Our university robotics club is entering a line-following speed contest and has no car to race.
We need one small wheeled robot car that follows a line on the floor by itself, carrying its own battery and electronics.

1. Quantity: one car this year, with no series to follow.
2. Size ready to race: at most 220 mm wide, 330 mm long and 170 mm high. Mass: at most 1.7 kg.
3. Speed: 4 m/s on the straight, and from standstill to 3 m/s within 2 m.
4. Track: a dark line 20 mm wide on light indoor boards, dry but dusty. Bends go down to 500 mm radius. Joints between boards stand up to 1 mm high.
5. The car must still see the line 65 mm to either side of its centre, under bright hall lighting.
6. Steering: from straight ahead to its tightest bend within 0.25 s. A knock on a wheel must not break whatever steers the car.
7. Battery: our 7.2 V, 1.7 Ah nickel-cadmium packs, 135 x 47 x 24 mm and 320 g, with two-pole plugs. One charge must last 15 minutes at a mean draw of 20 W. Packs are changed at the trackside without tools.
8. Controller: our 40-pin chip, with rows 15.24 mm apart. It must come out from above for programming.
9. A main switch within reach must stop everything. A car jammed for a minute must not burn its motor or electronics.
10. Cost: aim for 600 euros in materials, bought parts and outside work. Members' labour is free.
11. Maker: a university workshop for one-off machining and model making. There is no money for moulds, and our mill doesn't cut glass laminate.

The designer's answer:

**What the track asks for**

1. *Drive.* Reaching 3 m/s in 2 m takes 3²/(2 x 2) = 2.25 m/s². At the 1.7 kg limit that is 3.8 N, or 0.12 N m on a 64 mm tyre. At 4 m/s the axle turns at about 1,190 rpm.
2. *Knocks.* For joints and handling I take twice the car's limit weight on one wheel: 2 x 1.7 x 9.81 = 33 N.

**Fitting pack and boards into 330 mm**

3. *One motor and steered front wheels.* Two driven wheels with a castor need no steering servo. But a second motor adds about 160 g and another power bridge, against 40 g for a servo. The single brushed motor also serves the cost aim.
4. *The pack lies across the car.* About 70 mm is free between servo and motor. A pack laid lengthwise needs 135 mm, which would stretch the 292 mm car to about 357 mm. Crosswise it needs only 47 mm.
5. *Two boards, stacked.* The lower is 130 x 186 mm, the upper 108 x 92 mm. The same area on one 130 mm wide board would run 76 mm further back and make the car about 345 mm long. The controller's socket is on the upper board, open from above.
6. *A low plate and a deck.* The chassis is 3 mm phenolic laminate, 5 mm above the floor. Our mill can cut it, and aluminium of that thickness weighs nearly twice as much. A 4 mm acrylic deck, its top at 57 mm, carries the boards and nose.

**Seeing the line under hall lights**

7. *Twelve reflective sensors at 14 mm pitch.* The outer two are 77 mm from the centre, and a 20 mm line always lies under the middle of at least one. The row is 62.5 mm ahead of the front axle. Four threaded rods set its height, nominally 4 mm to the sensor faces with the front springs extended; the car's weight lowers them somewhat.
8. *A folded nose keeps light out.* It is 1 mm aluminium, with a riveted shield behind each end of the row. A printed bumper backs its front flap. The bumper's sole is 3 mm above the floor in the same state, 1 mm below the sensors, and has a ramp in front for joints.

**Steering into a 500 mm bend**

9. *Geometry.* The servo's 45 degrees turn the outer wheel 25 and the inner 33. With a 187 mm wheelbase, the middle of the rear axle then runs on about 345 mm radius. The sensors are 249.5 mm ahead of it, so their middle runs on √(345² + 249.5²) = 426 mm.
10. *Servo torque.* With 3.6 N on each front wheel, a friction of 1, 5 mm of trail and about 7 mm of tyre scrub, both wheels need 2 x 3.6 x 12 = 86 N mm. Through a 16.3 mm servo arm and 23 mm steering arms that is about 0.06 N m. The servo gives 0.11 N m lasting. A sprung saver on its spline yields to knocks.
11. *Sliding kingpins.* Each acetal upright is pressed on a 3 mm pin that turns and slides in two printed wishbones. This gives 1 mm of travel without hinged arms, set by the groove for the pin's lower clip. With 2 mm, full dive would leave only 0.3 mm under the bumper, too little for a 1 mm joint. The spring's preload is 1.45 N/mm x 2 mm = 2.9 N, just under the standing load. The eyes span 25 mm and the tyre's middle is 22.5 mm out, so on the straight the pin binds only at a friction of 25/(2 x 22.5) = 0.56. In a bend with a tyre friction of 1, side force cuts this to about 0.23 on the inner wheel. It must stay greased, and its sliding be tried in bends.

**Keeping both rear tyres driving**

12. *Gearing.* The motor turns at 9,000 rpm at 7.2 V and gives 0.03 N m rated. An 18-tooth brass pinion and 81-tooth acetal gear give 4.5:1, so 4 m/s needs only 5,370 rpm. At 90% efficiency the axle gets 0.12 N m rated, and 0.2 N m at the current limit.
13. *A ball differential.* In the tightest bend the sensors' line puts the rear axle on 433 mm radius. With tyres 148 mm apart, their paths differ by 34% of their mean, so a solid axle would scrub. Eight balls in the gear's web replace bevel gears that we would have to buy or cut. They slip near 2 x 325 N x 9.5 mm x 0.07 = 0.43 N m, twice the peak drive.
14. *A hardened 42CrMo4 axle.* At the step down to 5 mm, 33 N acts 38.9 mm out. That gives about 103 MPa, and the differential's 325 N preload adds 16 MPa, before the notch effect.
15. *A twisting rear pod.* With a rigid rear end, a 1 mm joint under one tyre tilts the car 0.39 degrees and moves the outer sensors 0.5 mm. So the pod hangs on a spring-steel leaf, 0.8 x 18 mm and 57 mm free. It twists at about 85 N mm a degree, which resists that joint with only 33 N mm. Felt-faced pads on a post damp the pod. At 6 N each, their friction adds up to 2 x 6 x 0.4 x 38.6 = 185 N mm, so small joints may still tilt the car; the setting is to be tested, and softer damper springs fitted if they do.

**Current, leads and the stop**

16. The pack feeds a slow 8 A fuse, then a 20 A rocker switch, which cuts both drives. The bridge limits the motor to 8.3 A. After about two seconds above 4.9 A it falls back to 3.9 A, below the motor's rated 4.8 A.
17. Pack leads rise on the right; motor and servo leads run on the left, with slack for the pod's movement. The sensor ribbon passes through a deck slot. Two more ribbons link the controller and power stage.

**Making one car without moulds**

- Wishbones, servo mount, battery cradle, bumper: PA12, powder-printed, because their posts and pockets would need many set-ups.
- Chassis plate, pod floor, damper plate: phenolic laminate, routed. Deck: acrylic, routed.
- Uprights: acetal, milled. Deck post and damper pads: acetal, turned.
- Kingpins, stub axles, spacers: stainless steel, turned; kingpins ground for their press fit.
- Rims: ABS, turned. Tyres: foam, trued on the lathe.
- Pod sides: aluminium, milled. Hubs, flange, damper post: aluminium, turned.
- Axle: turned, hardened and ground. Gears: turned and hobbed.
- Leaf, nose, shields, felts: laser-cut; nose and shields then folded.
- Track rods: stainless wire, threaded. Springs: coiled. Circuit boards: FR4, etched, cut and drilled by a board maker, then soldered.
- Bought: motor, servo, saver, ball links, pack, bands, bearings, balls, electronics and fasteners.

**Assembly and trackside work**

1. Build the front end on the chassis, then fit the servo with its rods.
2. Build the pod with axle and differential, and join it by the leaf. Dowels square it.
3. Fit cradle and damper, then the motor. Slots set the gear mesh, and with the left rear wheel off, the motor slides out past the short left plate.
4. Lay in the pack and draw its bands tight.
5. Fit nose and sensors to the deck, screw the deck down, then add boards, leads and wheels.

To change the pack, unplug it, release two bands, lift it over the 6 mm lips and slide it out to the right.

**Check against the brief**

- Quantity: met; nothing needs a mould.
- Size: met, 199 x 292 x 149 mm, and about 215 mm wide at full lock.
- Mass: the budget is 1.3 kg, but the pieces add up to an estimated 1.47 kg. Under 1.7 kg; to be weighed, as the sensors, fuse and power stage aren't in the model yet.
- 4 m/s, and 3 m/s within 2 m: met by calculation, with 5,370 of 9,000 rpm and 0.2 N m against 0.12; grip to be tested.
- 500 mm bends: met, 426 mm.
- 1 mm joints: to be tested. The front edge of the bumper's sole is 255 mm ahead of the rear axle, so at full dive the 1 mm of spring travel lowers it 1 x 255/187 = about 1.4 mm. That leaves 3 - 1.4 = 1.6 mm, 0.6 mm more than the joint, and keeps the sensors low. The front takes joints harder for it, and how far the foam tyres squash must be measured, as that comes off the gap too: about 0.4 mm at the front axle would use up the 0.6 mm.
- Line 65 mm off centre: met, 77 mm. Hall lighting: to be tested.
- Full lock: 45/260 = 0.17 s at rated speed; to be tested under load. At 4 m/s the car covers 0.7 m meanwhile, so it must slow before bends.
- Knock on a wheel: to be tested. First find the saver's yield torque; it must lie between the 0.06 N m for steering and what the servo's gears stand.
- Fifteen minutes: met, 5 Wh of the pack's 12.2 Wh.
- Pack change without tools, removable controller, main switch: met; the bands open by hand, the chip's socket is clear above, and the switch cuts the pack's feed.
- One-minute jam: to be tested. The heat in the stalled motor at 3.9 A, and in the servo, whose 1 A supply has no such fallback, must be worked out first.
- Cost: not costed; materials, bought parts and outside work must be priced against the 600 euros before ordering. The single brushed motor, printed nylon and folded sheet serve it.
- Workshop limits: met; the only glass laminate is in the circuit boards, which come cut and drilled from outside.
- Other weak spots: the gears run open and need brushing clean. The damper plate's hole allows 5 degrees of roll or of pitch, but not both in full. The upper board rests on four lock nuts with none above it, so it lifts off easily, but a hard knock could shift it. Nuts must be added above it, where the rods leave 9.4 mm.

design.py (build123d, millimetres) builds the pieces and their assembly, and ends with product, the parts list, where each made piece names the folder of its shop programs. Its other words: bodies: what moves as one, the first standing still; joins: how the copies of a body hold; joints: a tree, each at 0 in the pose drawn; stops: copies that meet at the end of a range; loops: pins that close a linkage; couples: gears, screws, belts and cables; followers: pushed along until they touch; rolls: how it runs on the floor; springs: their two ends; cables: drawn only; order: each copy with the way it comes from, and how far; show: about six seconds of the product at work; along: threaded on before the wire is fixed; yearly: how many are made in a year; spec: the ratings, loads, sizes and flows of such a product; drives: what moves each axis; tolerances: datums, sizes and fits that matter, by piece. Part 1 of 3:

FILE: design.py
"""4CENTO, a line-following race car. The nose points to -y, the car's left is +x, the origin lies under the front axle."""
import math

from build123d import *


SIDES = (1, -1)  # left, right
UP, DOWN, FORE, AFT, LEFT, RIGHT = (0, 0, 1), (0, 0, -1), (0, -1, 0), (0, 1, 0), (1, 0, 0), (-1, 0, 0)
ON = (Align.CENTER, Align.CENTER, Align.MIN)
UNDER = (Align.CENTER, Align.CENTER, Align.MAX)

# Fasteners
M3_CLEAR, PILOT, SINK_D, HEAD_D = 3.4, 2.3, 7.2, 6.72  # PILOT takes an ST2.9 tapping screw; SINK_D the head of ISO 10642 M3
TAP_SINK_D, TAP_HEAD_D = 5.8, 5.5  # countersunk head of ISO 7050 ST2.9
NUT_H, LOCK_NUT_H, WASHER_T, ROD_TAIL = 2.4, 4, 0.5, 4  # a threaded rod stands ROD_TAIL under the plate that it is fixed to
LEAD_IN, PRINT_ROOM = 0.3, 0.5  # PRINT_ROOM: each side of a bought part in a printed pocket
DOWEL_D, DOWEL_L, DOWEL_PRESS, DOWEL_SLIP, DOWEL_CLEAR = 3, 6, 2.97, 3.02, 3.1  # ISO 2338, and its holes in laminate, aluminium and the T-plate

# Wheels
WHEELBASE = 187
FRONT_D, FRONT_W, FRONT_IN = 58, 28, 71.5
REAR_D, REAR_W, REAR_IN = 64, 45, 51.5
FRONT_Z, REAR_Z = FRONT_D / 2, REAR_D / 2
RIM_D, RIM_BORE, TYRE_EDGE, GLUE_GAP = 38, 35, 2.5, 0.05
WHEEL_BEARING, POD_BEARING = (5, 11, 5), (6, 13, 5)  # 685 and 686: bore, outside, width
RIM_SEAT_D, HUB_SEAT_D, POD_SEAT_D = WHEEL_BEARING[1] - 0.05, WHEEL_BEARING[1] - 0.015, POD_BEARING[1] - 0.015  # press fits in plastic and in metal
RIM_HUB_D, RIM_HUB_FROM, RIM_RIB, RIM_RIB_D, RIM_WEB = 15, 1.5, 3, 9, 2.5
SPACER_BORE, SPACER_D, SPACER_T = 5.1, 7, RIM_RIB + 0.2  # longer than the rib, so that the wheel nut clamps the inner rings only
RIM_RIB_FROM, RIM_HUB_TO = RIM_HUB_FROM + WHEEL_BEARING[2], RIM_HUB_FROM + 2 * WHEEL_BEARING[2] + SPACER_T
FRONT_WINDOWS, FRONT_WINDOW_D, FRONT_WINDOW_R = 6, 6, 12.5
REAR_WINDOWS, REAR_WINDOW_D, REAR_WINDOW_R, REAR_WEB = 9, 4, 14.5, 3

# Chassis plate
PLATE_Z, PLATE_T, PLATE_CORNER = 5, 3, 2.5
PLATE_TOP = PLATE_Z + PLATE_T
PLATE_FRONT, PLATE_HALF, PLATE_WAIST, PLATE_LOBE = -40, 23, 21, 40.5
PLATE_TAIL, PLATE_TAIL_HALF, NOTCH_Y, NOTCH_HALF = 135, 32, 82, 12  # the T-plate twists in the notch

# Front suspension
KINGPIN_X, KINGPIN_Y, KINGPIN_D, KINGPIN_HOLE, KINGPIN_PRESS = 63, -5, 3, 3.3, 0.03
UPRIGHT_H, UPRIGHT_R, UPRIGHT_BACK = 13, 4.5, 9.5
STEER_ARM, STEER_ARM_OUT, STEER_ARM_T, STEER_ARM_R = 23, 1, 3, 2.8
LOWER_ARM_T, UPPER_ARM_T, ARM_EYE_R, ARM_LEG = 4, 3, 5, 4
ARM_HAUNCH = 6  # the upper arms carry the springs, and are so much deeper underneath at their towers
FRONT_SPRING = dict(wire=0.45, outer=5, active_coils=3, free_length=7, fitted_length=5)  # 2.9 N as fitted, just under the wheel's standing load
FRONT_TRAVEL = 1  # until the kingpin's lower clip meets the wishbone; more would let the bumper dive onto joints
LOCK_ANGLE, LOCK_REACH, LOCK_D, LOCK_TOP = 36, 18, 5, 32  # a lug stops each steering arm, LOCK_REACH behind its kingpin
LOWER_ARM_Z = FRONT_Z - UPRIGHT_H / 2 - LOWER_ARM_T
UPPER_ARM_Z = FRONT_Z + UPRIGHT_H / 2 + FRONT_SPRING["fitted_length"]
UPPER_ARM_TOP = UPPER_ARM_Z + UPPER_ARM_T
TOWER_X, TOWER_W, TOWER_FRONT, TOWER_BACK = 18, 10, -24, 6
TOWER_SCREWS = [(s * TOWER_X, y) for s in SIDES for y in (-18, 1)]
ARM_SCREWS = [(s * TOWER_X, -19) for s in SIDES]
CLIP_GROOVE, CLIP_T, CLIP_D = 2.3, 0.6, 6  # DIN 6799 2.3
KINGPIN_GRIP, KINGPIN_END, CLIP_SLOT = UPPER_ARM_TOP - LOWER_ARM_Z + FRONT_TRAVEL, 2, CLIP_T + 0.05
KINGPIN_Z = UPPER_ARM_TOP - KINGPIN_GRIP / 2
STUB_AF, STUB_IN, STUB_OUT, STUB_THREAD, STUB_WASHER_T, SPACER_PILOT = 7, 16, 8.5, 4, 0.8, 1.2
STUB_COLLAR = FRONT_IN + RIM_HUB_FROM - KINGPIN_X - UPRIGHT_R
STUB_SEAT = STUB_COLLAR + RIM_HUB_TO - RIM_HUB_FROM + SPACER_PILOT

# Steering
SERVO_Y, SERVO_Z = 43, 19  # the underside of the ears; the output's axis
SERVO_L, SERVO_W, SERVO_EARS, SERVO_EAR_T, SERVO_UP, SERVO_DOWN = 40.4, 20, 54.5, 2.5, 10, 26.7
SERVO_MID, SERVO_BOSS_H, SPLINE_D, SPLINE_TOP = -10.1, 1.6, 5.9, 15.4
SERVO_HOLES = [(SERVO_MID + x, y) for y in (5, -5) for x in (24.75, -24.75)]  # standard servo, 49.5 x 10
SERVO_RANGE = 45  # it turns the outer wheel 25 degrees and the inner 33
BALL_D, BALL_H, CUP_D, CUP_L, CUP_THREAD = 4.8, 4.8, 7, 12, 8
ROD_Y, ROD_Z = KINGPIN_Y + STEER_ARM, FRONT_Z + STEER_ARM_T / 2 + BALL_H
SAVER_FACE, SAVER_T, SAVER_BALL_X, SAVER_R = SERVO_Y - ROD_Y - BALL_H, 2.2, 4.2, ROD_Z - SERVO_Z
OUTER_BALL_X = KINGPIN_X + STEER_ARM_OUT
ROD_D, ROD_L, ROD_THREAD = 2, 50, 8
MOUNT_DEPTH, MOUNT_PILLAR, MOUNT_TOP = 13, 9, 33
MOUNT_SCREWS = [(x, SERVO_Y + 9.5) for x, _ in SERVO_HOLES[:2]]

# Battery: a six-cell stick pack across the car
PACK_L, PACK_W, PACK_H, PACK_Y, PACK_Z = 135, 47, 24, 97.5, 24
BAND_X, BAND_W, BAND_T, BAND_HEAD, BAND_TAIL = 42.5, 4.8, 1.3, (7.9, 7, 5.6), 46
CRADLE_X, CRADLE_W, CRADLE_WALL, CRADLE_BACK, CRADLE_HORN, CRADLE_TOP = 26, 8, 3, 134, 27, 40
RAIL_W, RAIL_EDGE, RAIL_GROOVE, RAIL_LIP = 22, 1, 1.5, 6
PACK_LOW = PACK_Z - PACK_H / 2
BRIDGE_Z, BRIDGE_T, DAMPER_Y = 16, 5, 128
CRADLE_SCREWS = [(s * CRADLE_X, y) for s in SIDES for y in (74.5, DAMPER_Y)]

# Clear deck
DECK_TOP, DECK_T, DECK_HALF, DECK_FRONT, DECK_BACK, DECK_CORNER = 57, 4, 47.5, -70, 143, 3
DECK_Z = DECK_TOP - DECK_T
POST_D, POST_AT = 7, (12.5, -34.5)
ARM_POSTS = [(s * 18.5, -4.5) for s in SIDES]
MOUNT_POSTS = [(s * 24, 30.5) for s in SIDES]
CRADLE_POSTS = [(s * CRADLE_X, DAMPER_Y) for s in SIDES]
SPARE_SINK, SPARE_HOLE, SPARE_D = (0, -13.5), (6.5, -29.5), 4.5
DECK_SLOTS, DECK_SLOT_W = [((s * 10.8, -25), (s * 14.2, -12)) for s in SIDES], 4
RIBBON_SLOT, RIBBON_SLOT_L, RIBBON_SLOT_W = (-5, -48.5), 34, 8
DAMPER_HOLE_D, DECK_WINDOW, DECK_WINDOW_Y = 23, (62, 50), 85

# Nose
SHEET_T, BEND_R = 1, 1.5
NOSE_HALF, NOSE_FRONT, NOSE_BACK, NOSE_LOW = 91, -73, -50, 5
NOSE_TOP = DECK_TOP + SHEET_T
TAB_IN, TAB_OUT, TAB_BACK, RECESS_HALF, RECESS_Y, NOSE_RELIEF = 33, 47.5, -27, 24, -53, 0.5
TAB_SCREWS, NOSE_SCREW = [(s * 40, -39) for s in SIDES], (0, -61.5)
HANGERS = [(s * 29.5, y) for y in (-54.5, -46) for s in SIDES]  # the threaded rods that carry the sensor board
RIVET_D, RIVET_HOLE, RIVET_Y, RIVET_PITCH = 2, 2.1, -57, 12
SHIELD_Z, SHIELD_H, SHIELD_L, SHIELD_FLANGE = 27, 42, 41, 14

# Bumper, inside the nose
BUMPER_Z, BUMPER_T, BUMPER_HALF, BUMPER_TAIL, BUMPER_SHOULDER = 3, 4, 87, -12, -31
BUMPER_FRONT, BUMPER_BACK = NOSE_FRONT + SHEET_T + PRINT_ROOM, NOSE_BACK - PRINT_ROOM
BUMPER_RAMP, BUMPER_RIB, BUMPER_RIB_TOP, BUMPER_WINDOW, BUMPER_WINDOW_SHIFT, BUMPER_HOLE = 3.5, 3, 9, (10, 9.4), 0.4, 5

# Rear pod
POD_FRONT, POD_BACK, POD_IN, POD_T, POD_TOP, POD_CORNER = 138, 205, 29, 6, 46, 3
POD_OUT = POD_IN + POD_T
BULKHEAD_FRONT = 176.5  # the left plate ends behind the motor, which slides out past it
FLOOR_SCREW_YS, FLOOR_DOWEL_YS = {1: (180, 194), -1: (143.5, 194)}, {1: (187, 201), -1: (172, 201)}  # left and right
TOP_SCREW_YS, POD_TAP_DEPTH, POD_DOWEL_DEPTH, DAMPER_SHOULDER = (180, 200), 7, 4.5, 166
MODULE, PINION_TEETH, SPUR_TEETH, BACKLASH = 0.6, 18, 81, 0.08
RATIO, CENTRES = SPUR_TEETH / PINION_TEETH, MODULE * (PINION_TEETH + SPUR_TEETH) / 2
MOTOR_Z = 27
MOTOR_Y = WHEELBASE - math.sqrt(CENTRES**2 - (REAR_Z - MOTOR_Z) ** 2)
MOTOR_D, MOTOR_L, MOTOR_BOSS_D, MOTOR_SCREW_R, MOTOR_SHAFT_D, MOTOR_SHAFT_L = 35.8, 50, 13, 12.5, 3.175, 13  # 540 can
MOTOR_WEB, MOTOR_GROOVE, MESH_SET, MOTOR_TAB_R, SHAFT_FLAT = 2.7, 16, 0.75, 11.8, 0.3
POD_SHOULDER_D = 11
LEAF_T, LEAF_HALF, LEAF_BAR, LEAF_BAR_HALF, LEAF_FOOT_Y, LEAF_POD_Y, LEAF_PRESET = 0.8, 9, 10, 21, 76, 143, 0.5
LEAF_SCREWS, LEAF_POD_SCREWS = [[(s * 10, y) for s in SIDES] for y in (LEAF_FOOT_Y, LEAF_POD_Y)]
LEAF_DOWELS, LEAF_POD_DOWELS = [[(s * 17, y) for s in SIDES] for y in (LEAF_FOOT_Y, LEAF_POD_Y)]
POD_PIVOT, POD_RANGE = (0, DAMPER_Y, PLATE_TOP + LEAF_T / 2), 5
FULCRUM_Z, FULCRUM_D = PLATE_TOP + LEAF_T - LEAF_PRESET + 2.4, 9  # the damper screw's head is the T-plate's rear pivot, and presses it down by LEAF_PRESET
DAMPER_T, DAMPER_R, DAMPER_BORE = 2, 15, 12
PAD_D, PAD_T, PAD_TRAVEL, FELT_T, STEM_D, DAMPER_FOOT_D = 20, 3, 2.3, 3, 4, 9
DAMPER_SPRING = dict(wire=0.6, outer=6.6, active_coils=3, free_length=9, fitted_length=6)
DAMPER_FOOT_Z = BRIDGE_Z + BRIDGE_T
DAMPER_SEAT_Z = POD_TOP - FELT_T - PAD_T - DAMPER_SPRING["fitted_length"]
UPPER_PAD_Z = POD_TOP + DAMPER_T + FELT_T
DAMPER_NUT_Z = UPPER_PAD_Z + PAD_T + DAMPER_SPRING["fitted_length"] + WASHER_T

# Rear axle and ball differential, as distances from the centre plane
AXLE_D, AXLE_END_D, AXLE_LEFT, AXLE_RIGHT, AXLE_THREAD = 6, 5, 62, 72, 10
HUB_FROM, HUB_BOSS_D, HUB_BOSS_L = POD_OUT + 0.1, 8, 0.7
AXLE_FLAT_AT, AXLE_FLAT_L, AXLE_FLAT = 44, 8, 0.5
SPUR_AT, SPUR_W, SPUR_WEB, SPUR_RECESS_D, JOURNAL_D = 41, 5, 2.4, 31, 8
DIFF_BALLS, DIFF_BALL_D, DIFF_BALL_R = 8, 3, 9.5
RING_IN, RING_OUT, RING_T, RING_SEAT, DIFF_D = 12, 26, 1, 0.6, 29  # thrust washer AS 1226
RING_OFF = DIFF_BALL_D / 2 + RING_T  # from the spur's middle to the back of a ring
HUB_BARREL_D, HUB_FLANGE_D, HUB_FLANGE_T, HUB_FACE, SPIGOT_D, SPIGOT_L = 15, 27, 6, 62, 13, 2.5
HUB_SCREWS, HUB_SCREW_R = 3, 10.5
THRUST_AT, THRUST_D, THRUST_H, DISC_H, DISC_T = 58, 10, 4, 0.56, 0.5  # the nut presses the discs to 325 N, and the greased balls then slip near 0.43 N m
PINION_FROM, PINION_HUB_D, PINION_HUB_L, PINION_L, PINION_SCREW_AT = 33.8, 9, 4.6, 10, 2.3

# Circuit boards
BOARD_T, BOARD_HOLE, PITCH = 1.6, 3.2, 2.54
LOWER_TOP, LOWER_HALF, LOWER_FRONT, LOWER_BACK = 81, 65, 10, 196
UPPER_TOP, UPPER_HALF, UPPER_FRONT, UPPER_BACK = 121, 54, 20, 112
SENSOR_Z, SENSOR_HALF, SENSOR_FRONT, SENSOR_BACK, TONGUE_HALF, TONGUE_BACK = 10, 86, -67.5, -51, 36, -41.5
SENSORS, SENSOR_PITCH, SENSOR_Y = 12, 14, -62.5  # CNY70, 7 x 7 x 6, under the board
LOWER_Z, UPPER_Z, SENSOR_TOP = LOWER_TOP - BOARD_T, UPPER_TOP - BOARD_T, SENSOR_Z + BOARD_T
BOARD_LEGS = [(5, 35), (40, 136), (-40, 136)]
STACK_RODS = [(s * 46.5, y) for y in (31, 107) for s in SIDES]

# Parts on the boards: x, y and turn of their middles
SENSOR_HEADER, FRONT_HEADER = (-4, -55.5, 0), (-29, 21.5, 0)
BUS_HEADER_UP, BUS_HEADER_LOW = (38.5, 69.5, 90), (-54, 69.5, 90)
LINK_HEADERS = [(-30, 147, 90), (26, 147, 90)]
LED_BARS = [(10.5, 20.5, 0), (40.5, 20.5, 0), (29, 188.5, 0)]
NETWORKS = [(23.5, 47, 0), (45.5, 47, 0)]
MOTOR_TERMINAL, CHARGE_TERMINAL, PACK_TERMINAL, SERVO_TERMINAL = (60, 85, 0), (60, 104, 0), (-57, 120, 180), (57, 134, 0)
MAIN_SWITCH, SWITCH_PITCH, SWITCH_HOLE = (-55, 141, 0), 7, 2
CONTROLLER = (-9, 63.5, 0)
GREEN_BUTTONS, BLACK_BUTTONS = [(-2, 35, 0), (-37, 101.5, 0)], [(20, 35, 0), (-8, 101.5, 0)]
ELECTROLYTICS, JUMPER = [(-31, 92.5, 0), (-4, 92.5, 0)], (18, 103.5, 0)
PLUG_FLOOR, PLUG_W, PLUG_TOP, RIBBON_UP, RIBBON_T = 2.5, 6, 17.5, 14.5, 1  # DIN 41651
GUIDE_OFF = 10
CORE, PLUG_GRIP = PITCH / 2, 0.04
TERMINAL_PITCH, TERMINAL_MOUTH, TERMINAL_END, WIRE_UP = 5.08, 10, 20, 4.3
CONNECTOR_W, CONNECTOR_H, CONNECTOR_L, CONNECTOR_POLE, CONNECTOR_REACH = 14, 9, 28, 3.2, 17


# ---------------------------------------------------------------- helpers


def place(at, z=UP, x=None):
    return Location(Plane(origin=at, z_dir=z, x_dir=x or (AFT if abs(z[0]) == 1 else LEFT)))


def on_board(spot, top):
    return Location((spot[0], spot[1], top), (0, 0, spot[2]))


def half_section(points):
    """The (radius, z) outline of a round piece, ready to revolve."""
    with BuildSketch(Plane.XZ) as section:
        with BuildLine():
            Polyline(*points, close=True)
        make_face()
    return section.sketch


def outline(points, corner=0):
    with BuildSketch() as sketch:
        with BuildLine():
            Polyline(*points, close=True)
        make_face()
        if corner:
            fillet(sketch.vertices(), corner)
    face = sketch.face()
    return face if face.normal_at().Z > 0 else -face


def both_sides(points):
    return [*points, *[(-x, y) for x, y in reversed(points)]]


def ring_points(bore, outside, low, high):
    return [(bore / 2, low), (outside / 2, low), (outside / 2, high), (bore / 2, high)]


def ring(bore, outside, high):
    with BuildPart() as part:
        revolve(half_section(ring_points(bore, outside, 0, high)))
    return part.part


def gear_outline(teeth):
    """Involute teeth of 20 degrees, the first on +x."""
    pitch, angle = MODULE * teeth / 2, math.radians(20)
    base, tip, root = pitch * math.cos(angle), pitch + MODULE, pitch - 1.25 * MODULE
    involute = lambda a: math.tan(a) - a
    half = lambda r: (math.pi * MODULE / 2 - BACKLASH) / (2 * pitch) + involute(angle) - involute(math.acos(min(base / r, 1)))
    start, step = max(base, root), 2 * math.pi / teeth
    with BuildSketch() as sketch:
        with BuildLine():
            for k in range(teeth):
                at = lambda r, side, turn=k * step: (r * math.cos(turn + side * half(r)), r * math.sin(turn + side * half(r)))
                for side in SIDES:
                    ThreePointArc(at(start, side), at(pitch, side), at(tip, side))
                    if start > root:
                        Line(at(root, side), at(start, side))
                Line(at(tip, -1), at(tip, 1))
                Line(at(root, 1), at(root, -1, (k + 1) * step))
        make_face()
    return sketch.sketch


# ---------------------------------------------------------------- chassis and front end


def chassis_outline():
    cradle = PACK_Y - PACK_W / 2 - 5
    nose = [(PLATE_HALF - 5, PLATE_FRONT), (PLATE_HALF, PLATE_FRONT + 10), (PLATE_HALF, TOWER_BACK + 4), (PLATE_WAIST, ROD_Y)]
    tail = [(PLATE_TAIL_HALF, cradle), (PLATE_TAIL_HALF, PLATE_TAIL), (NOTCH_HALF, PLATE_TAIL), (NOTCH_HALF, NOTCH_Y)]
    left = [*nose, (PLATE_WAIST, cradle - 10), *tail]
    right = [*nose, (PLATE_WAIST, SERVO_Y - 14), (PLATE_LOBE, SERVO_Y - 2), (PLATE_LOBE, cradle - 10), *tail]  # a lobe carries the servo mount
    return outline([*left, *[(-x, y) for x, y in reversed(right)]], PLATE_CORNER)


BUMPER_SCREWS = [*[spot for spot in TOWER_SCREWS if spot[1] < BUMPER_TAIL], POST_AT]
CHASSIS_SCREWS = [*[spot for spot in TOWER_SCREWS if spot[1] > BUMPER_TAIL], *MOUNT_SCREWS]


def make_chassis_plate():
    with BuildPart() as plate:
        extrude(chassis_outline(), PLATE_T)
        for spots, sink in ((CHASSIS_SCREWS + CRADLE_SCREWS, TAP_SINK_D), (LEAF_SCREWS, SINK_D)):
            with Locations(*[place((x, y, 0), DOWN) for x, y in spots]):
                CounterSinkHole(M3_CLEAR / 2, sink / 2, counter_sink_angle=90)
        with Locations(*BUMPER_SCREWS):
            Hole(M3_CLEAR / 2)
        with Locations(*LEAF_DOWELS):
            Hole(DOWEL_PRESS / 2)
    return plate.part


def make_bumper():
    """It backs the nose's front flap against the chassis, and its sole runs 1 below the sensors, which look through its windows"""
    tongue = PLATE_Z - BUMPER_Z
    with BuildPart() as bumper:
        wings = [(BUMPER_HALF, BUMPER_FRONT), (BUMPER_HALF, BUMPER_BACK), (TAB_OUT, BUMPER_BACK), (PLATE_HALF, BUMPER_SHOULDER), (PLATE_HALF, BUMPER_TAIL)]
        extrude(outline(both_sides(wings), 2), BUMPER_T)
        with BuildSketch(Plane.XY.offset(tongue)):  # the chassis plate's seat
            seat = [(PLATE_HALF - 4.5, PLATE_FRONT - 0.3), (PLATE_HALF + 1.5, BUMPER_SHOULDER + 2), (PLATE_HALF + 1.5, BUMPER_TAIL + 1)]
            add(outline(both_sides(seat)))
        extrude(amount=BUMPER_T, mode=Mode.SUBTRACT)
        with Locations((0, BUMPER_FRONT + BUMPER_RIB / 2, BUMPER_T)):
            Box(2 * BUMPER_HALF - 4, BUMPER_RIB, BUMPER_RIB_TOP - BUMPER_Z - BUMPER_T, align=ON)
        with BuildSketch(Plane.YZ):  # the ramp starts at the nose's lower edge
            add(outline([(BUMPER_FRONT, 0), (BUMPER_FRONT + BUMPER_RAMP, 0), (BUMPER_FRONT, NOSE_LOW - BUMPER_Z)]))
        extrude(amount=BUMPER_HALF, both=True, mode=Mode.SUBTRACT)
        with BuildSketch():
            with Locations((0, SENSOR_Y - BUMPER_WINDOW_SHIFT)):
                with GridLocations(SENSOR_PITCH, 0, SENSORS, 1):
                    RectangleRounded(*BUMPER_WINDOW, 1)
        extrude(amount=BUMPER_T, mode=Mode.SUBTRACT)
        with Locations(*HANGERS):
            Hole(BUMPER_HOLE / 2)
        with Locations(*[place((x, y, 0), DOWN) for x, y in BUMPER_SCREWS]):
            CounterSinkHole(M3_CLEAR / 2, TAP_SINK_D / 2, counter_sink_angle=90)
    return bumper.part


def lock_lug():
    """The centre of the left lug's round end, which the steering arm's inner edge meets at LOCK_ANGLE."""
    root, tip = Vector(-UPRIGHT_R, UPRIGHT_BACK), Vector(STEER_ARM_OUT - STEER_ARM_R, STEER_ARM + STEER_ARM_R)
    touch = root + (tip - root) * (LOCK_REACH - root.Y) / (tip.Y - root.Y)
    centre = touch + (tip - root).normalized().rotate(Axis.Z, 90) * LOCK_D / 2
    return Vector(KINGPIN_X, KINGPIN_Y) + centre.rotate(Axis.Z, LOCK_ANGLE)


def make_lower_wishbone():
    root, height = TOWER_X + TOWER_W / 2, UPPER_ARM_Z - PLATE_TOP
    front, middle = TOWER_FRONT + 3, (TOWER_FRONT + TOWER_BACK) / 2
    with BuildPart() as arm:
        with Locations((0, middle, 0)):
            Box(2 * root, TOWER_BACK - TOWER_FRONT, height, align=ON)
        fillet(arm.edges().filter_by(Axis.Z), 2)
        with BuildSketch(Plane.XZ):
            with Locations((0, height / 2 + 3)):
                RectangleRounded(2 * (root - TOWER_W), height, 3)
        extrude(amount=-TOWER_FRONT, both=True, mode=Mode.SUBTRACT)
        with BuildSketch(Plane.XY.offset(LOWER_ARM_Z - PLATE_TOP)):
            add(outline([(root - 2, front), (KINGPIN_X, KINGPIN_Y - ARM_EYE_R + 0.2), (KINGPIN_X, KINGPIN_Y + ARM_EYE_R - 0.2), (root - 2, TOWER_BACK - 0.5)]))
            with Locations((KINGPIN_X, KINGPIN_Y)):
                Circle(ARM_EYE_R)
            window = [(root + ARM_LEG, front + ARM_LEG + 1.5), (KINGPIN_X - 7, KINGPIN_Y - 2.5), (KINGPIN_X - 7, KINGPIN_Y + 2), (root + ARM_LEG, TOWER_BACK - ARM_LEG - 1)]
            add(outline(window, 1.5), mode=Mode.SUBTRACT)
            with Locations((KINGPIN_X, KINGPIN_Y)):
                Circle(KINGPIN_HOLE / 2, mode=Mode.SUBTRACT)
            mirror(about=Plane.YZ)
        extrude(amount=LOWER_ARM_T)
        with BuildSketch(Plane.XY.offset(LOWER_ARM_Z - PLATE_TOP)):  # a rib along each rear leg ends in the steering stop
            SlotCenterPoint((lock_lug() + Vector(root - 2, TOWER_BACK - 3)) / 2, lock_lug(), LOCK_D)
            mirror(about=Plane.YZ)
        extrude(amount=LOCK_TOP - LOWER_ARM_Z)
        with Locations(*[(x, y, 0) for x, y in TOWER_SCREWS]):
            Cylinder(PILOT / 2, 11.5, align=ON, mode=Mode.SUBTRACT)
        with Locations(*[(x, y, height) for x, y in ARM_SCREWS + ARM_POSTS]):
            Cylinder(PILOT / 2, 11.5, align=UNDER, mode=Mode.SUBTRACT)
    return arm.part


def make_upper_wishbone():
    root, front, back = TOWER_X + TOWER_W / 2, TOWER_FRONT - 3, KINGPIN_Y + ARM_EYE_R + 0.5
    with BuildPart() as arm:
        with BuildSketch(Plane.XY.offset(-ARM_HAUNCH)):
            add(outline(both_sides([(root, front), (KINGPIN_X + 1.5, KINGPIN_Y - ARM_EYE_R + 0.4), (KINGPIN_X, back - 0.7), (root, back)])))
            with Locations(*[(s * KINGPIN_X, KINGPIN_Y) for s in SIDES]):
                Circle(ARM_EYE_R)
            with Locations((0, (front + back) / 2)):
                RectangleRounded(20, 15, 3, mode=Mode.SUBTRACT)
        extrude(amount=ARM_HAUNCH + UPPER_ARM_T)
        with BuildSketch(Plane.XZ):  # each haunch starts beside its tower and runs out at the spring's seat
            flank, tip = root + PRINT_ROOM, KINGPIN_X + 2 * ARM_EYE_R
            add(outline(both_sides([(tip, -2 * ARM_HAUNCH), (tip, 0), (KINGPIN_X - ARM_EYE_R, 0), (flank, -ARM_HAUNCH), (flank, 0)])))
        extrude(amount=-front, both=True, mode=Mode.SUBTRACT)
        with BuildSketch(Plane.XY.offset(UPPER_ARM_T)):  # sunk panels between the ribs
            for near, far in ((root + 3, 44), (46.5, KINGPIN_X - 7)):
                edge = lambda x: front + 3 + (x - root) * 0.42
                add(outline([(near, edge(near)), (far, edge(far)), (far, back - 2.5), (near, back - 2.5)], 1))
            mirror(about=Plane.YZ)
        extrude(amount=-1, mode=Mode.SUBTRACT)
        with Locations(*ARM_POSTS):
            Cylinder(POST_D / 2, DECK_Z - UPPER_ARM_Z, align=ON)
        with Locations(*ARM_POSTS, *ARM_SCREWS):
            Hole(M3_CLEAR / 2)
        with Locations(*[(s * KINGPIN_X, KINGPIN_Y) for s in SIDES]):
            Hole(KINGPIN_HOLE / 2)
    return arm.part


def upright_body():
    return outline(both_sides([(UPRIGHT_R, -UPRIGHT_R), (UPRIGHT_R, UPRIGHT_BACK)]), 1)


def upright_outline():
    tip = STEER_ARM + STEER_ARM_R
    corners = [(-UPRIGHT_R, -UPRIGHT_R), (UPRIGHT_R, -UPRIGHT_R), (UPRIGHT_R, UPRIGHT_BACK), (STEER_ARM_OUT + STEER_ARM_R, tip), (STEER_ARM_OUT - STEER_ARM_R, tip), (-UPRIGHT_R, UPRIGHT_BACK)]
    with BuildSketch() as sketch:
        add(outline(corners))
        fillet(sketch.vertices().group_by(Axis.Y)[0], 1)
        fillet(sketch.vertices().group_by(Axis.Y)[-1], 2)
    return sketch.face()


BALL_SCREW_CLEAR, STUB_HOLE = 2.2, 4.1


def make_upright():
    """Kingpin on z, axle toward +x. Turned over, it serves the right side."""
    with BuildPart() as upright:
        extrude(upright_body(), UPRIGHT_H / 2, both=True)
        extrude(upright_outline(), STEER_ARM_T / 2, both=True)
        Hole(KINGPIN_D / 2)
        with Locations(*[place((0, 0, s * UPRIGHT_H / 2), (0, 0, s)) for s in SIDES]):
            Cone(KINGPIN_D / 2, KINGPIN_D / 2 + LEAD_IN, LEAD_IN, align=UNDER, mode=Mode.SUBTRACT)
        with Locations((STEER_ARM_OUT, STEER_ARM)):
            Hole(BALL_SCREW_CLEAR / 2)
        with Locations(place((UPRIGHT_R, -KINGPIN_Y, 0), LEFT)):
            Hole(STUB_HOLE / 2)
    return upright.part


KINGPIN_GROUND_D, KINGPIN_HALF = KINGPIN_D + KINGPIN_PRESS, KINGPIN_GRIP / 2 + KINGPIN_END


def make_kingpin():
    """Pressed through the upright until its upper clip lands. It turns and slides, greased, in the eyes of both wishbones, which span 25 against the wheel's offset of 23."""
    with BuildPart() as pin:
        Cylinder(KINGPIN_GROUND_D / 2, 2 * KINGPIN_HALF)
        chamfer(pin.edges().filter_by(GeomType.CIRCLE), LEAD_IN)
        for s in SIDES:
            revolve(half_section(ring_points(CLIP_GROOVE, CLIP_D, s * KINGPIN_GRIP / 2, s * (KINGPIN_GRIP / 2 + CLIP_SLOT))), mode=Mode.SUBTRACT)
    return pin.part


STUB_RELIEF, STUB_RELIEF_D, STUB_JOURNAL_D, STUB_LEAD_IN = 1.5, 3, WHEEL_BEARING[0] - 0.01, 0.2
STUB_SHANK = 2 * UPRIGHT_R - STUB_RELIEF


def make_stub_axle():
    """The collar's back lies on z = 0; M4 at both ends. A spanner holds the collar, between upright and wheel, while either lock nut is turned."""
    t, relief, journal, end = STUB_THREAD / 2, STUB_RELIEF_D / 2, STUB_JOURNAL_D / 2, STUB_SEAT + STUB_OUT
    inner = [(0, -STUB_IN), (t - 0.5, -STUB_IN), (t, 0.5 - STUB_IN), (t, -STUB_SHANK - STUB_RELIEF), (relief, -STUB_SHANK - STUB_RELIEF), (relief, -STUB_SHANK), (t, -STUB_SHANK), (t, 0)]
    outer = [(journal, 0), (journal, STUB_SEAT - STUB_LEAD_IN), (journal - STUB_LEAD_IN, STUB_SEAT), (relief, STUB_SEAT), (relief, STUB_SEAT + STUB_RELIEF), (t, STUB_SEAT + STUB_RELIEF), (t, end - 0.5), (t - 0.5, end), (0, end)]
    with BuildPart() as stub:
        revolve(half_section(inner + outer))
        with BuildSketch():
            RegularPolygon(STUB_AF / 2, 6, major_radius=False)
        extrude(amount=STUB_COLLAR)
    return stub.part


def make_wheel_spacer():
    """One lies between a wheel's inner rings, and one under its nut, centred on the journal's end."""
    return ring(SPACER_BORE, SPACER_D, SPACER_T)


def make_front_spring():
    return ring(FRONT_SPRING["outer"] - 2 * FRONT_SPRING["wire"], FRONT_SPRING["outer"], FRONT_SPRING["fitted_length"])


def make_track_rod():
    """Both threads are right-handed and grip in the nylon cups, so that a rod which turns leaves the toe as it is set."""
    with BuildPart() as rod:
        Cylinder(ROD_D / 2, ROD_L)
    return rod.part


def make_servo_mount():
    """A bridge over the servo, with two arms that reach forward to carry the deck."""
    left, right = SERVO_MID + SERVO_L / 2 + PRINT_ROOM, SERVO_MID - SERVO_L / 2 - PRINT_ROOM
    top, deck, reach = MOUNT_TOP - PLATE_TOP, DECK_Z - PLATE_TOP, MOUNT_POSTS[0][1]
    bar, wide = SERVO_Z + SERVO_W / 2 + PRINT_ROOM - PLATE_TOP, MOUNT_POSTS[0][0] + POST_D / 2
    with BuildPart() as mount:
        with BuildSketch(Plane.XZ.offset(-SERVO_Y)):
            add(outline([(right - MOUNT_PILLAR, 0), (right, 0), (right, bar), (left, bar), (left, 0), (left + MOUNT_PILLAR, 0), (left + MOUNT_PILLAR, bar - 8), (wide, bar), (wide, top), (right - MOUNT_PILLAR + 3, top), (right - MOUNT_PILLAR, top - 3)]))
        extrude(amount=-MOUNT_DEPTH)
        for x, _ in MOUNT_POSTS:
            with BuildSketch(Plane.YZ.offset(x)):
                add(outline([(SERVO_Y, top), (SERVO_Y + MOUNT_DEPTH - 3, top), (reach + 7, deck), (reach, deck), (reach, deck - 9), (reach + 3, deck - 9)]))
            extrude(amount=POST_D / 2 - 0.5, both=True)
        with Locations(*[(x, y, deck) for x, y in MOUNT_POSTS]):
            Cylinder(POST_D / 2, 10, align=UNDER)
            Cylinder(PILOT / 2, 12, align=UNDER, mode=Mode.SUBTRACT)
        with Locations(*[place((x, SERVO_Y, SERVO_Z + z - PLATE_TOP), AFT) for x, z in SERVO_HOLES]):
            Cylinder(PILOT / 2, 7.2, align=ON, mode=Mode.SUBTRACT)
        with Locations(*MOUNT_SCREWS):
            Cylinder(PILOT / 2, 11.5, align=ON, mode=Mode.SUBTRACT)
    return mount.part


def rail_section(low):
    with BuildSketch(Plane.YZ) as section:
        with Locations((PACK_Y, (low + PACK_LOW) / 2 - PLATE_TOP)):
            RectangleRounded(RAIL_W, PACK_LOW - low, RAIL_EDGE)
    return section.sketch


def make_battery_cradle():
    """Two saddles, joined by the bridge that carries the damper. A rail runs out from each, with a groove for its band and a lip at the pack's end"""
    front, middle, floor = PACK_Y - PACK_W / 2 - PRINT_ROOM - CRADLE_WALL, PACK_Z + PRINT_ROOM - PLATE_TOP, PACK_LOW - PLATE_TOP
    horn, high, end = CRADLE_HORN - PLATE_TOP, CRADLE_TOP - PLATE_TOP, PACK_L / 2 + PRINT_ROOM
    with BuildPart() as cradle:
        with BuildSketch(*[Plane.YZ.offset(s * CRADLE_X) for s in SIDES]):
            add(outline([(front, 0), (CRADLE_BACK, 0), (CRADLE_BACK, high), (PACK_Y, high), (PACK_Y, horn), (front, horn)]))
            with Locations((PACK_Y, middle)):
                SlotOverall(PACK_W + 2 * PRINT_ROOM, PACK_H + 2 * PRINT_ROOM, mode=Mode.SUBTRACT)
                Rectangle(PACK_W + 2 * PRINT_ROOM, high, align=(Align.CENTER, Align.MIN), mode=Mode.SUBTRACT)
        extrude(amount=CRADLE_W / 2, both=True)
        for s in SIDES:
            extrude(Pos(s * CRADLE_X, 0, 0) * rail_section(PLATE_TOP), end + CRADLE_WALL - CRADLE_X, dir=(s, 0, 0))
            with Locations((s * BAND_X, PACK_Y, 0)):
                Box(BAND_W + 2 * PRINT_ROOM, RAIL_W, floor, align=ON, mode=Mode.SUBTRACT)
            extrude(Pos(s * BAND_X, 0, 0) * rail_section(PLATE_TOP + RAIL_GROOVE), BAND_W / 2 + PRINT_ROOM, both=True)
            with Locations((s * (end + CRADLE_WALL / 2), PACK_Y, floor / 2)):
                Box(CRADLE_WALL, RAIL_W, floor / 2 + RAIL_LIP, align=ON)
        with Locations((0, DAMPER_Y, BRIDGE_Z - PLATE_TOP)):
            Box(2 * CRADLE_X, 2 * (CRADLE_BACK - DAMPER_Y) - 1, BRIDGE_T, align=ON)
            Cylinder(FULCRUM_D / 2, BRIDGE_Z - FULCRUM_Z, align=UNDER)
        with Locations((0, DAMPER_Y)):
            Hole(M3_CLEAR / 2)
        with Locations(*[(x, y, DECK_Z - PLATE_TOP) for x, y in CRADLE_POSTS]):
            Cylinder(POST_D / 2, DECK_Z - CRADLE_TOP, align=UNDER)
            Cylinder(PILOT / 2, 11, align=UNDER, mode=Mode.SUBTRACT)
        with Locations(*CRADLE_SCREWS):
            Cylinder(PILOT / 2, 7.2, align=ON, mode=Mode.SUBTRACT)
    return cradle.part


POST_L, POST_PILOT_DEPTH = DECK_Z - PLATE_TOP, 11.5


def make_deck_post():
    with BuildPart() as post:
        Cylinder(POST_D / 2, POST_L, align=ON)
        chamfer(post.edges().filter_by(GeomType.CIRCLE), LEAD_IN)
        with Locations(place((0, 0, 0), DOWN), (0, 0, POST_L)):
            Cylinder(PILOT / 2, POST_PILOT_DEPTH, align=UNDER, mode=Mode.SUBTRACT)
    return post.part


# ---------------------------------------------------------------- deck and nose

DECK_SINKS = [*ARM_POSTS, *MOUNT_POSTS, *CRADLE_POSTS, POST_AT, SPARE_SINK]
DECK_HOLES = [*TAB_SCREWS, NOSE_SCREW, *HANGERS, *BOARD_LEGS]


def deck_outline():
    return outline(both_sides([(DECK_HALF, DECK_FRONT), (DECK_HALF, DECK_BACK)]), DECK_CORNER)


def deck_windows():
    with BuildSketch() as windows:
        for a, b in DECK_SLOTS:
            SlotCenterPoint(((a[0] + b[0]) / 2, (a[1] + b[1]) / 2), b, DECK_SLOT_W)
        with Locations(RIBBON_SLOT):
            SlotOverall(RIBBON_SLOT_L, RIBBON_SLOT_W)
        with Locations((0, DAMPER_Y)):
            Circle(DAMPER_HOLE_D / 2)
        with Locations((0, DECK_WINDOW_Y)):
            RectangleRounded(*DECK_WINDOW, 8)
    return windows.sketch


def make_deck():
    with BuildPart() as deck:
        extrude(deck_outline(), DECK_T)
        extrude(deck_windows(), DECK_T, dir=UP, mode=Mode.SUBTRACT)
        with Locations(*DECK_HOLES):
            Hole(M3_CLEAR / 2)
        with Locations(SPARE_HOLE):
            Hole(SPARE_D / 2)
        with Locations(*[(x, y, DECK_T) for x, y in DECK_SINKS]):
            CounterSinkHole(M3_CLEAR / 2, TAP_SINK_D / 2, counter_sink_angle=90)
    return deck.part


BEND_OUT = BEND_R + SHEET_T
NOSE_DROP = NOSE_TOP - NOSE_LOW
NOSE_HOLES = [*TAB_SCREWS, NOSE_SCREW, *HANGERS[:2]]
RIVET_ZS = [SHIELD_Z + s * RIVET_PITCH / 2 for s in SIDES]


def bend_section(leg):
    """A sheet that comes along +x with its underside on y = 0, and bends down at x = 0."""
    with BuildSketch() as section:
        with Locations((0, -BEND_R)):
            Circle(BEND_OUT)
            Circle(BEND_R, mode=Mode.SUBTRACT)
            Rectangle(BEND_OUT, BEND_OUT, align=(Align.MIN, Align.MIN), mode=Mode.INTERSECT)
        if leg:
            with Locations((BEND_R, -BEND_R)):
                Rectangle(SHEET_T, leg, align=(Align.MIN, Align.MAX))
    return section.face()


def nose_back_edge():
    """The left half of the top's rear edge, from the side flap to the middle."""
    return [(TAB_OUT, NOSE_BACK), (TAB_OUT, TAB_BACK), (TAB_IN, TAB_BACK), (TAB_IN, NOSE_BACK), (RECESS_HALF + 2, NOSE_BACK), (RECESS_HALF, RECESS_Y)]


def make_nose():
    """The top's underside lies on z = 0."""
    side, front, leg = NOSE_HALF - BEND_OUT, NOSE_FRONT + BEND_OUT, NOSE_DROP - BEND_OUT
    cut_x, cut_y = side - NOSE_RELIEF, front + NOSE_RELIEF
    with BuildPart() as nose:
        extrude(outline(both_sides([(cut_x, front), (cut_x, cut_y), (side, cut_y), (side, NOSE_BACK), *nose_back_edge()])), SHEET_T)
        extrude(Plane((0, front, 0), FORE, RIGHT) * bend_section(leg), cut_x, both=True)
        with Locations((0, NOSE_FRONT + SHEET_T / 2, SHEET_T - NOSE_DROP)):
            Box(2 * NOSE_HALF, SHEET_T, leg - 1, align=ON)
        for s in SIDES:
            extrude(Plane((s * side, cut_y, 0), (s, 0, 0), (0, -s, 0)) * bend_section(leg), NOSE_BACK - cut_y, dir=AFT)
        with Locations(*NOSE_HOLES):
            Hole(M3_CLEAR / 2)
        with Locations(*[place((0, RIVET_Y, z - DECK_TOP), LEFT) for z in RIVET_ZS]):
            Hole(RIVET_HOLE / 2)
    return nose.part


SHIELD_RIVET = NOSE_BACK - RIVET_Y


def make_light_shield():
    """Closes the nose behind the outer sensors. The wall lies on z = 0 and ends at the flange's outside, x = 0"""
    with BuildPart() as shield:
        with Locations((-BEND_OUT, 0, 0)):
            Box(SHIELD_L - BEND_OUT, SHIELD_H, SHEET_T, align=(Align.MAX, Align.CENTER, Align.MIN))
        extrude(Plane((-BEND_OUT, 0, 0), LEFT, FORE) * bend_section(SHIELD_FLANGE - BEND_OUT), SHIELD_H / 2, both=True)
        with Locations(*[place((0, s * RIVET_PITCH / 2, -SHIELD_RIVET), LEFT) for s in SIDES]):
            Hole(RIVET_HOLE / 2)
    return shield.part


# ---------------------------------------------------------------- wheels: z runs outward from the inner face


def tyre(diameter, width):
    with BuildPart() as part:
        revolve(half_section(ring_points(RIM_D + GLUE_GAP, diameter, 0, width)))
        fillet(part.edges().filter_by(GeomType.CIRCLE).group_by(SortBy.RADIUS)[-1], TYRE_EDGE)
    return part.part


def make_front_tyre():
    return tyre(FRONT_D, FRONT_W)


def make_rear_tyre():
    return tyre(REAR_D, REAR_W)


def make_front_rim():
    seat, hub, web = RIM_SEAT_D / 2, RIM_HUB_D / 2, RIM_HUB_TO - RIM_WEB
    with BuildPart() as rim:
        revolve(half_section([(RIM_BORE / 2, 0), (RIM_D / 2, 0), (RIM_D / 2, FRONT_W), (RIM_BORE / 2, FRONT_W), (RIM_BORE / 2, RIM_HUB_TO), (seat + LEAD_IN, RIM_HUB_TO), (seat, RIM_HUB_TO - LEAD_IN),
                              (seat, RIM_RIB_FROM + RIM_RIB), (RIM_RIB_D / 2, RIM_RIB_FROM + RIM_RIB), (RIM_RIB_D / 2, RIM_RIB_FROM), (seat, RIM_RIB_FROM), (seat, RIM_HUB_FROM + LEAD_IN),
                              (seat + LEAD_IN, RIM_HUB_FROM), (hub, RIM_HUB_FROM), (hub, web), (RIM_BORE / 2, web)]))
        with PolarLocations(FRONT_WINDOW_R, FRONT_WINDOWS):
            Hole(FRONT_WINDOW_D / 2)
    return rim.part


REAR_WEB_AT, REAR_RIM_BORE = HUB_FACE - REAR_IN, SPIGOT_D + 0.1


def make_rear_rim():
    with BuildPart() as rim:
        revolve(half_section(ring_points(RIM_BORE, RIM_D, 0, REAR_W)))
        revolve(half_section(ring_points(REAR_RIM_BORE, RIM_BORE, REAR_WEB_AT, REAR_WEB_AT + REAR_WEB)))
        with PolarLocations(HUB_SCREW_R, HUB_SCREWS):
            Hole(M3_CLEAR / 2)
        with PolarLocations(REAR_WINDOW_R, REAR_WINDOWS, 180 / REAR_WINDOWS):
            Hole(REAR_WINDOW_D / 2)
    return rim.part


# ---------------------------------------------------------------- rear pod

POD_SCREW_X, POD_DRILL_DEPTH = POD_IN + POD_T / 2, POD_TAP_DEPTH + 1.5
FLOOR_SCREWS, FLOOR_DOWELS = [[(s * POD_SCREW_X, y) for s in SIDES for y in ys[s]] for ys in (FLOOR_SCREW_YS, FLOOR_DOWEL_YS)]
TOP_SCREWS = [(s * POD_SCREW_X, y) for s in SIDES for y in TOP_SCREW_YS]


def leaf_outline():
    foot, bar = [(y - LEAF_BAR / 2, y + LEAF_BAR / 2) for y in (LEAF_FOOT_Y, LEAF_POD_Y)]
    return outline(both_sides([(LEAF_BAR_HALF, foot[0]), (LEAF_BAR_HALF, foot[1]), (LEAF_HALF, foot[1]), (LEAF_HALF, bar[0]), (LEAF_BAR_HALF, bar[0]), (LEAF_BAR_HALF, bar[1])]), 3)


def make_t_plate():
    """It twists over its whole length (85 N mm a degree) and bends about its rear pivot (130). Two dowels at each end square the pod to the chassis."""
    with BuildPart() as leaf:
        extrude(leaf_outline(), LEAF_T)
        with Locations(*LEAF_SCREWS, *LEAF_POD_SCREWS):
            Hole(M3_CLEAR / 2)
        with Locations(*LEAF_DOWELS, *LEAF_POD_DOWELS):
            Hole(DOWEL_CLEAR / 2)
    return leaf.part


def pod_floor_outline():
    return outline(both_sides([(POD_OUT + 2, POD_FRONT), (POD_OUT + 2, POD_BACK)]), POD_CORNER)


def pod_floor_window():
    return outline(both_sides([(POD_IN - 7, LEAF_POD_Y + 9), (POD_IN - 7, POD_BACK - 11)]), 5)


def make_pod_floor():
    with BuildPart() as floor:
        extrude(pod_floor_outline(), PLATE_T)
        extrude(pod_floor_window(), PLATE_T, mode=Mode.SUBTRACT)
        with Locations(*[place((x, y, 0), DOWN) for x, y in FLOOR_SCREWS + LEAF_POD_SCREWS]):
            CounterSinkHole(M3_CLEAR / 2, SINK_D / 2, counter_sink_angle=90)
        with Locations(*FLOOR_DOWELS, *LEAF_POD_DOWELS):
            Hole(DOWEL_PRESS / 2)
    return floor.part


def damper_plate_outline():
    front = DAMPER_Y - DAMPER_R
    return outline(both_sides([(DAMPER_R - 7, front), (DAMPER_R, front + 7), (DAMPER_R, DAMPER_Y + 14), (POD_OUT + 0.4, DAMPER_SHOULDER), (POD_OUT + 0.4, POD_BACK)]), POD_CORNER)


def damper_plate_window():
    return outline(both_sides([(8, DAMPER_Y + 22), (POD_IN - 5, DAMPER_SHOULDER + 6), (POD_IN - 5, POD_BACK - 10)]), 4)


def make_damper_plate():
    with BuildPart() as plate:
        extrude(damper_plate_outline(), DAMPER_T)
        extrude(damper_plate_window(), DAMPER_T, mode=Mode.SUBTRACT)
        with Locations((0, DAMPER_Y)):
            Hole(DAMPER_BORE / 2)
        with Locations(*TOP_SCREWS):
            Hole(M3_CLEAR / 2)
    return plate.part


def pod_side_outline(s):
    """x is the car's y, y the car's z; z = 0 is the plate's face toward the car's right."""
    front = BULKHEAD_FRONT if s > 0 else POD_FRONT
    return outline([(front, PLATE_TOP), (POD_BACK, PLATE_TOP), (POD_BACK, POD_TOP), (front, POD_TOP)], 1.5)


def pod_side(s):
    with BuildPart() as side:
        extrude(pod_side_outline(s), POD_T)
        with Locations(place((WHEELBASE, REAR_Z, POD_T if s > 0 else 0), (0, 0, s))):
            CounterBoreHole(POD_SHOULDER_D / 2, POD_SEAT_D / 2, POD_BEARING[2])
            Cone(POD_SEAT_D / 2, POD_SEAT_D / 2 + LEAD_IN, LEAD_IN, align=UNDER, mode=Mode.SUBTRACT)
        with Locations(*[place((y, PLATE_TOP, POD_T / 2), AFT) for y in FLOOR_SCREW_YS[s]], *[place((y, POD_TOP, POD_T / 2), FORE) for y in TOP_SCREW_YS]):
            Cylinder(1.5, POD_TAP_DEPTH, align=ON, mode=Mode.SUBTRACT)  # M3
            Cylinder(1.25, POD_DRILL_DEPTH, align=ON, mode=Mode.SUBTRACT)
        with Locations(*[place((y, PLATE_TOP, POD_T / 2), AFT) for y in FLOOR_DOWEL_YS[s]]):
            Cylinder(DOWEL_SLIP / 2, POD_DOWEL_DEPTH, align=ON, mode=Mode.SUBTRACT)
    return side.part


def motor_slots():
    with BuildSketch() as slots:  # they set the mesh
        with Locations((MOTOR_Y, MOTOR_Z)):
            SlotCenterToCenter(2 * MESH_SET, MOTOR_BOSS_D + 0.2)
            with Locations(*[(0, s * MOTOR_SCREW_R) for s in SIDES]):
                SlotCenterToCenter(2 * MESH_SET, M3_CLEAR)
    return slots.sketch


def make_motor_plate():
    with BuildPart() as plate:
        add(pod_side(-1))
        with Locations((MOTOR_Y, MOTOR_Z, 0)):
            Box(MOTOR_GROOVE, 2 * POD_TOP, POD_T - MOTOR_WEB, align=ON, mode=Mode.SUBTRACT)
        extrude(motor_slots(), POD_T, dir=UP, mode=Mode.SUBTRACT)
    return plate.part


def make_bearing_plate():
    return pod_side(1)


DAMPER_SEAT, DAMPER_STEM, DAMPER_POST_L = DAMPER_SEAT_Z - DAMPER_FOOT_Z, UPPER_PAD_Z + PAD_T + 3 - DAMPER_FOOT_Z, DAMPER_NUT_Z + 5.5 - DAMPER_FOOT_Z
DAMPER_RELIEF, DAMPER_RELIEF_D, DAMPER_TAP, DAMPER_DRILL = 1.2, 2.3, 7, 8.5

def make_damper_post():
    foot, stem, relief = DAMPER_FOOT_D / 2, STEM_D / 2, DAMPER_RELIEF_D / 2
    with BuildPart() as post:
        revolve(half_section([(0, DAMPER_DRILL), (1.25, DAMPER_DRILL), (1.25, DAMPER_TAP), (1.5, DAMPER_TAP), (1.5, 0), (foot, 0), (foot, DAMPER_SEAT), (stem, DAMPER_SEAT), (stem, DAMPER_STEM),
                              (relief, DAMPER_STEM), (relief, DAMPER_STEM + DAMPER_RELIEF), (1.5, DAMPER_STEM + DAMPER_RELIEF), (1.5, DAMPER_POST_L - 0.4), (1.1, DAMPER_POST_L), (0, DAMPER_POST_L)]))
    return post.part


PAD_BORE = STEM_D + 0.2


def make_damper_pad():
    return ring(PAD_BORE, PAD_D, PAD_T)


def make_damper_felt():
    return ring(PAD_BORE, PAD_D, FELT_T)


def make_damper_spring():
    return ring(DAMPER_SPRING["outer"] - 2 * DAMPER_SPRING["wire"], DAMPER_SPRING["outer"], DAMPER_SPRING["fitted_length"])


# ---------------------------------------------------------------- axle and differential: z is the distance from the centre plane

AXLE_MAIN_D, AXLE_PRESS_D, AXLE_SLIP_D = AXLE_D - 0.01, AXLE_END_D + 0.03, AXLE_END_D - 0.01
JOURNAL_END = SPUR_AT + RING_OFF - 0.3


def make_rear_axle():
    main, press, slip = AXLE_MAIN_D / 2, AXLE_PRESS_D / 2, AXLE_SLIP_D / 2
    with BuildPart() as axle:
        revolve(half_section([(0, -AXLE_LEFT), (main - 0.5, -AXLE_LEFT), (main, 0.5 - AXLE_LEFT), (main, HUB_FROM), (press, HUB_FROM), (press, JOURNAL_END - 1), (slip, JOURNAL_END), (slip, AXLE_RIGHT - 0.6),
                              (slip - 0.6, AXLE_RIGHT), (0, AXLE_RIGHT)]))
        with Locations((main - AXLE_FLAT, 0, -AXLE_FLAT_AT)):
            Box(AXLE_D, AXLE_D, AXLE_FLAT_L, align=(Align.MIN, Align.CENTER, Align.CENTER), mode=Mode.SUBTRACT)
    return axle.part


RING_SEAT_D, RING_SPIGOT_D, JOURNAL_RUN_D, FLANGE_FACE = RING_OUT + 0.05, RING_IN - 0.05, JOURNAL_D - 0.08, SPUR_AT - RING_OFF


def make_differential_flange():
    bore, journal, spigot = AXLE_END_D / 2, JOURNAL_RUN_D / 2, RING_SPIGOT_D / 2
    with BuildPart() as flange:
        revolve(half_section([(bore + LEAD_IN, HUB_FROM), (HUB_BOSS_D / 2, HUB_FROM), (HUB_BOSS_D / 2, HUB_FROM + HUB_BOSS_L), (DIFF_D / 2, HUB_FROM + HUB_BOSS_L), (DIFF_D / 2, FLANGE_FACE), (spigot, FLANGE_FACE),
                              (spigot, FLANGE_FACE + RING_T), (journal, FLANGE_FACE + RING_T), (journal, JOURNAL_END - LEAD_IN), (journal - LEAD_IN, JOURNAL_END), (bore, JOURNAL_END), (bore, HUB_FROM + LEAD_IN)]))
    return flange.part


BALL_HOLE_D = DIFF_BALL_D + 0.1


def make_spur_gear():
    with BuildPart() as spur:
        extrude(gear_outline(SPUR_TEETH), SPUR_W / 2, both=True)
        with Locations(*[place((0, 0, s * SPUR_WEB / 2), (0, 0, s)) for s in SIDES]):
            Cylinder(SPUR_RECESS_D / 2, SPUR_W, align=ON, mode=Mode.SUBTRACT)
        Hole(JOURNAL_D / 2)
        with PolarLocations(DIFF_BALL_R, DIFF_BALLS):
            Hole(BALL_HOLE_D / 2)
    return spur.part


PINION_BORE = 3.2


def make_pinion():
    with BuildPart() as pinion:
        extrude(Pos(0, 0, PINION_HUB_L) * gear_outline(PINION_TEETH), PINION_L - PINION_HUB_L, dir=UP)
        Cylinder(PINION_HUB_D / 2, PINION_HUB_L, align=ON)
        Hole(PINION_BORE / 2)
        with Locations(place((0, 0, PINION_SCREW_AT), LEFT)):
            Cylinder(1.5, PINION_HUB_D, align=ON, mode=Mode.SUBTRACT)  # M3
    return pinion.part


def hub_outside():
    """From the barrel to the end of the spigot that centres the wheel."""
    end = HUB_FACE + SPIGOT_L
    return [(HUB_BARREL_D / 2, HUB_FACE - HUB_FLANGE_T), (HUB_FLANGE_D / 2, HUB_FACE - HUB_FLANGE_T), (HUB_FLANGE_D / 2, HUB_FACE), (SPIGOT_D / 2, HUB_FACE), (SPIGOT_D / 2, end - LEAD_IN), (SPIGOT_D / 2 - LEAD_IN, end)]


LEFT_HUB_BORE = AXLE_D + 0.02


def make_left_hub():
    bore = LEFT_HUB_BORE / 2
    with BuildPart() as hub:
        revolve(half_section([(bore, HUB_FROM), (HUB_BOSS_D / 2, HUB_FROM), (HUB_BOSS_D / 2, HUB_FROM + HUB_BOSS_L), (HUB_BARREL_D / 2, HUB_FROM + HUB_BOSS_L), *hub_outside(), (bore, HUB_FACE + SPIGOT_L)]))
        with Locations((0, 0, HUB_FACE)):
            with PolarLocations(HUB_SCREW_R, HUB_SCREWS):
                Cylinder(1.5, HUB_FLANGE_T, align=UNDER, mode=Mode.SUBTRACT)  # M3
        with Locations(place((0, 0, AXLE_FLAT_AT), LEFT)):
            Cylinder(1.5, HUB_BARREL_D, align=ON, mode=Mode.SUBTRACT)  # M3
    return hub.part


RIGHT_HUB_FROM, RIGHT_DISC_T, THRUST_BORE = SPUR_AT + RING_OFF, 3, THRUST_D + 0.3
RIGHT_SEAT_TO, RIGHT_WEB_BORE = RIGHT_HUB_FROM + 2 * WHEEL_BEARING[2], 7.5


def make_right_hub():
    seat, back = HUB_SEAT_D / 2, RIGHT_HUB_FROM
    with BuildPart() as hub:
        revolve(half_section([(seat + LEAD_IN, back), (RING_SEAT_D / 2, back), (RING_SEAT_D / 2, back - RING_SEAT), (DIFF_D / 2, back - RING_SEAT), (DIFF_D / 2, back + RIGHT_DISC_T), (HUB_BARREL_D / 2, back + RIGHT_DISC_T), *hub_outside(),
                              (THRUST_BORE / 2, HUB_FACE + SPIGOT_L), (THRUST_BORE / 2, THRUST_AT), (RIGHT_WEB_BORE / 2, THRUST_AT), (RIGHT_WEB_BORE / 2, RIGHT_SEAT_TO), (seat, RIGHT_SEAT_TO), (seat, back + LEAD_IN)]))
        with Locations((0, 0, HUB_FACE)):
            with PolarLocations(HUB_SCREW_R, HUB_SCREWS):
                Cylinder(1.5, HUB_FLANGE_T, align=UNDER, mode=Mode.SUBTRACT)  # M3
    return hub.part


# ---------------------------------------------------------------- circuit boards, bare

LOWER_OUTLINE = both_sides([(LOWER_HALF, LOWER_FRONT), (LOWER_HALF, LOWER_BACK)])
UPPER_OUTLINE = both_sides([(UPPER_HALF, UPPER_FRONT), (UPPER_HALF, UPPER_BACK)])
SENSOR_OUTLINE = both_sides([(SENSOR_HALF, SENSOR_FRONT), (SENSOR_HALF, SENSOR_BACK), (TONGUE_HALF + 6, SENSOR_BACK), (TONGUE_HALF, TONGUE_BACK)])
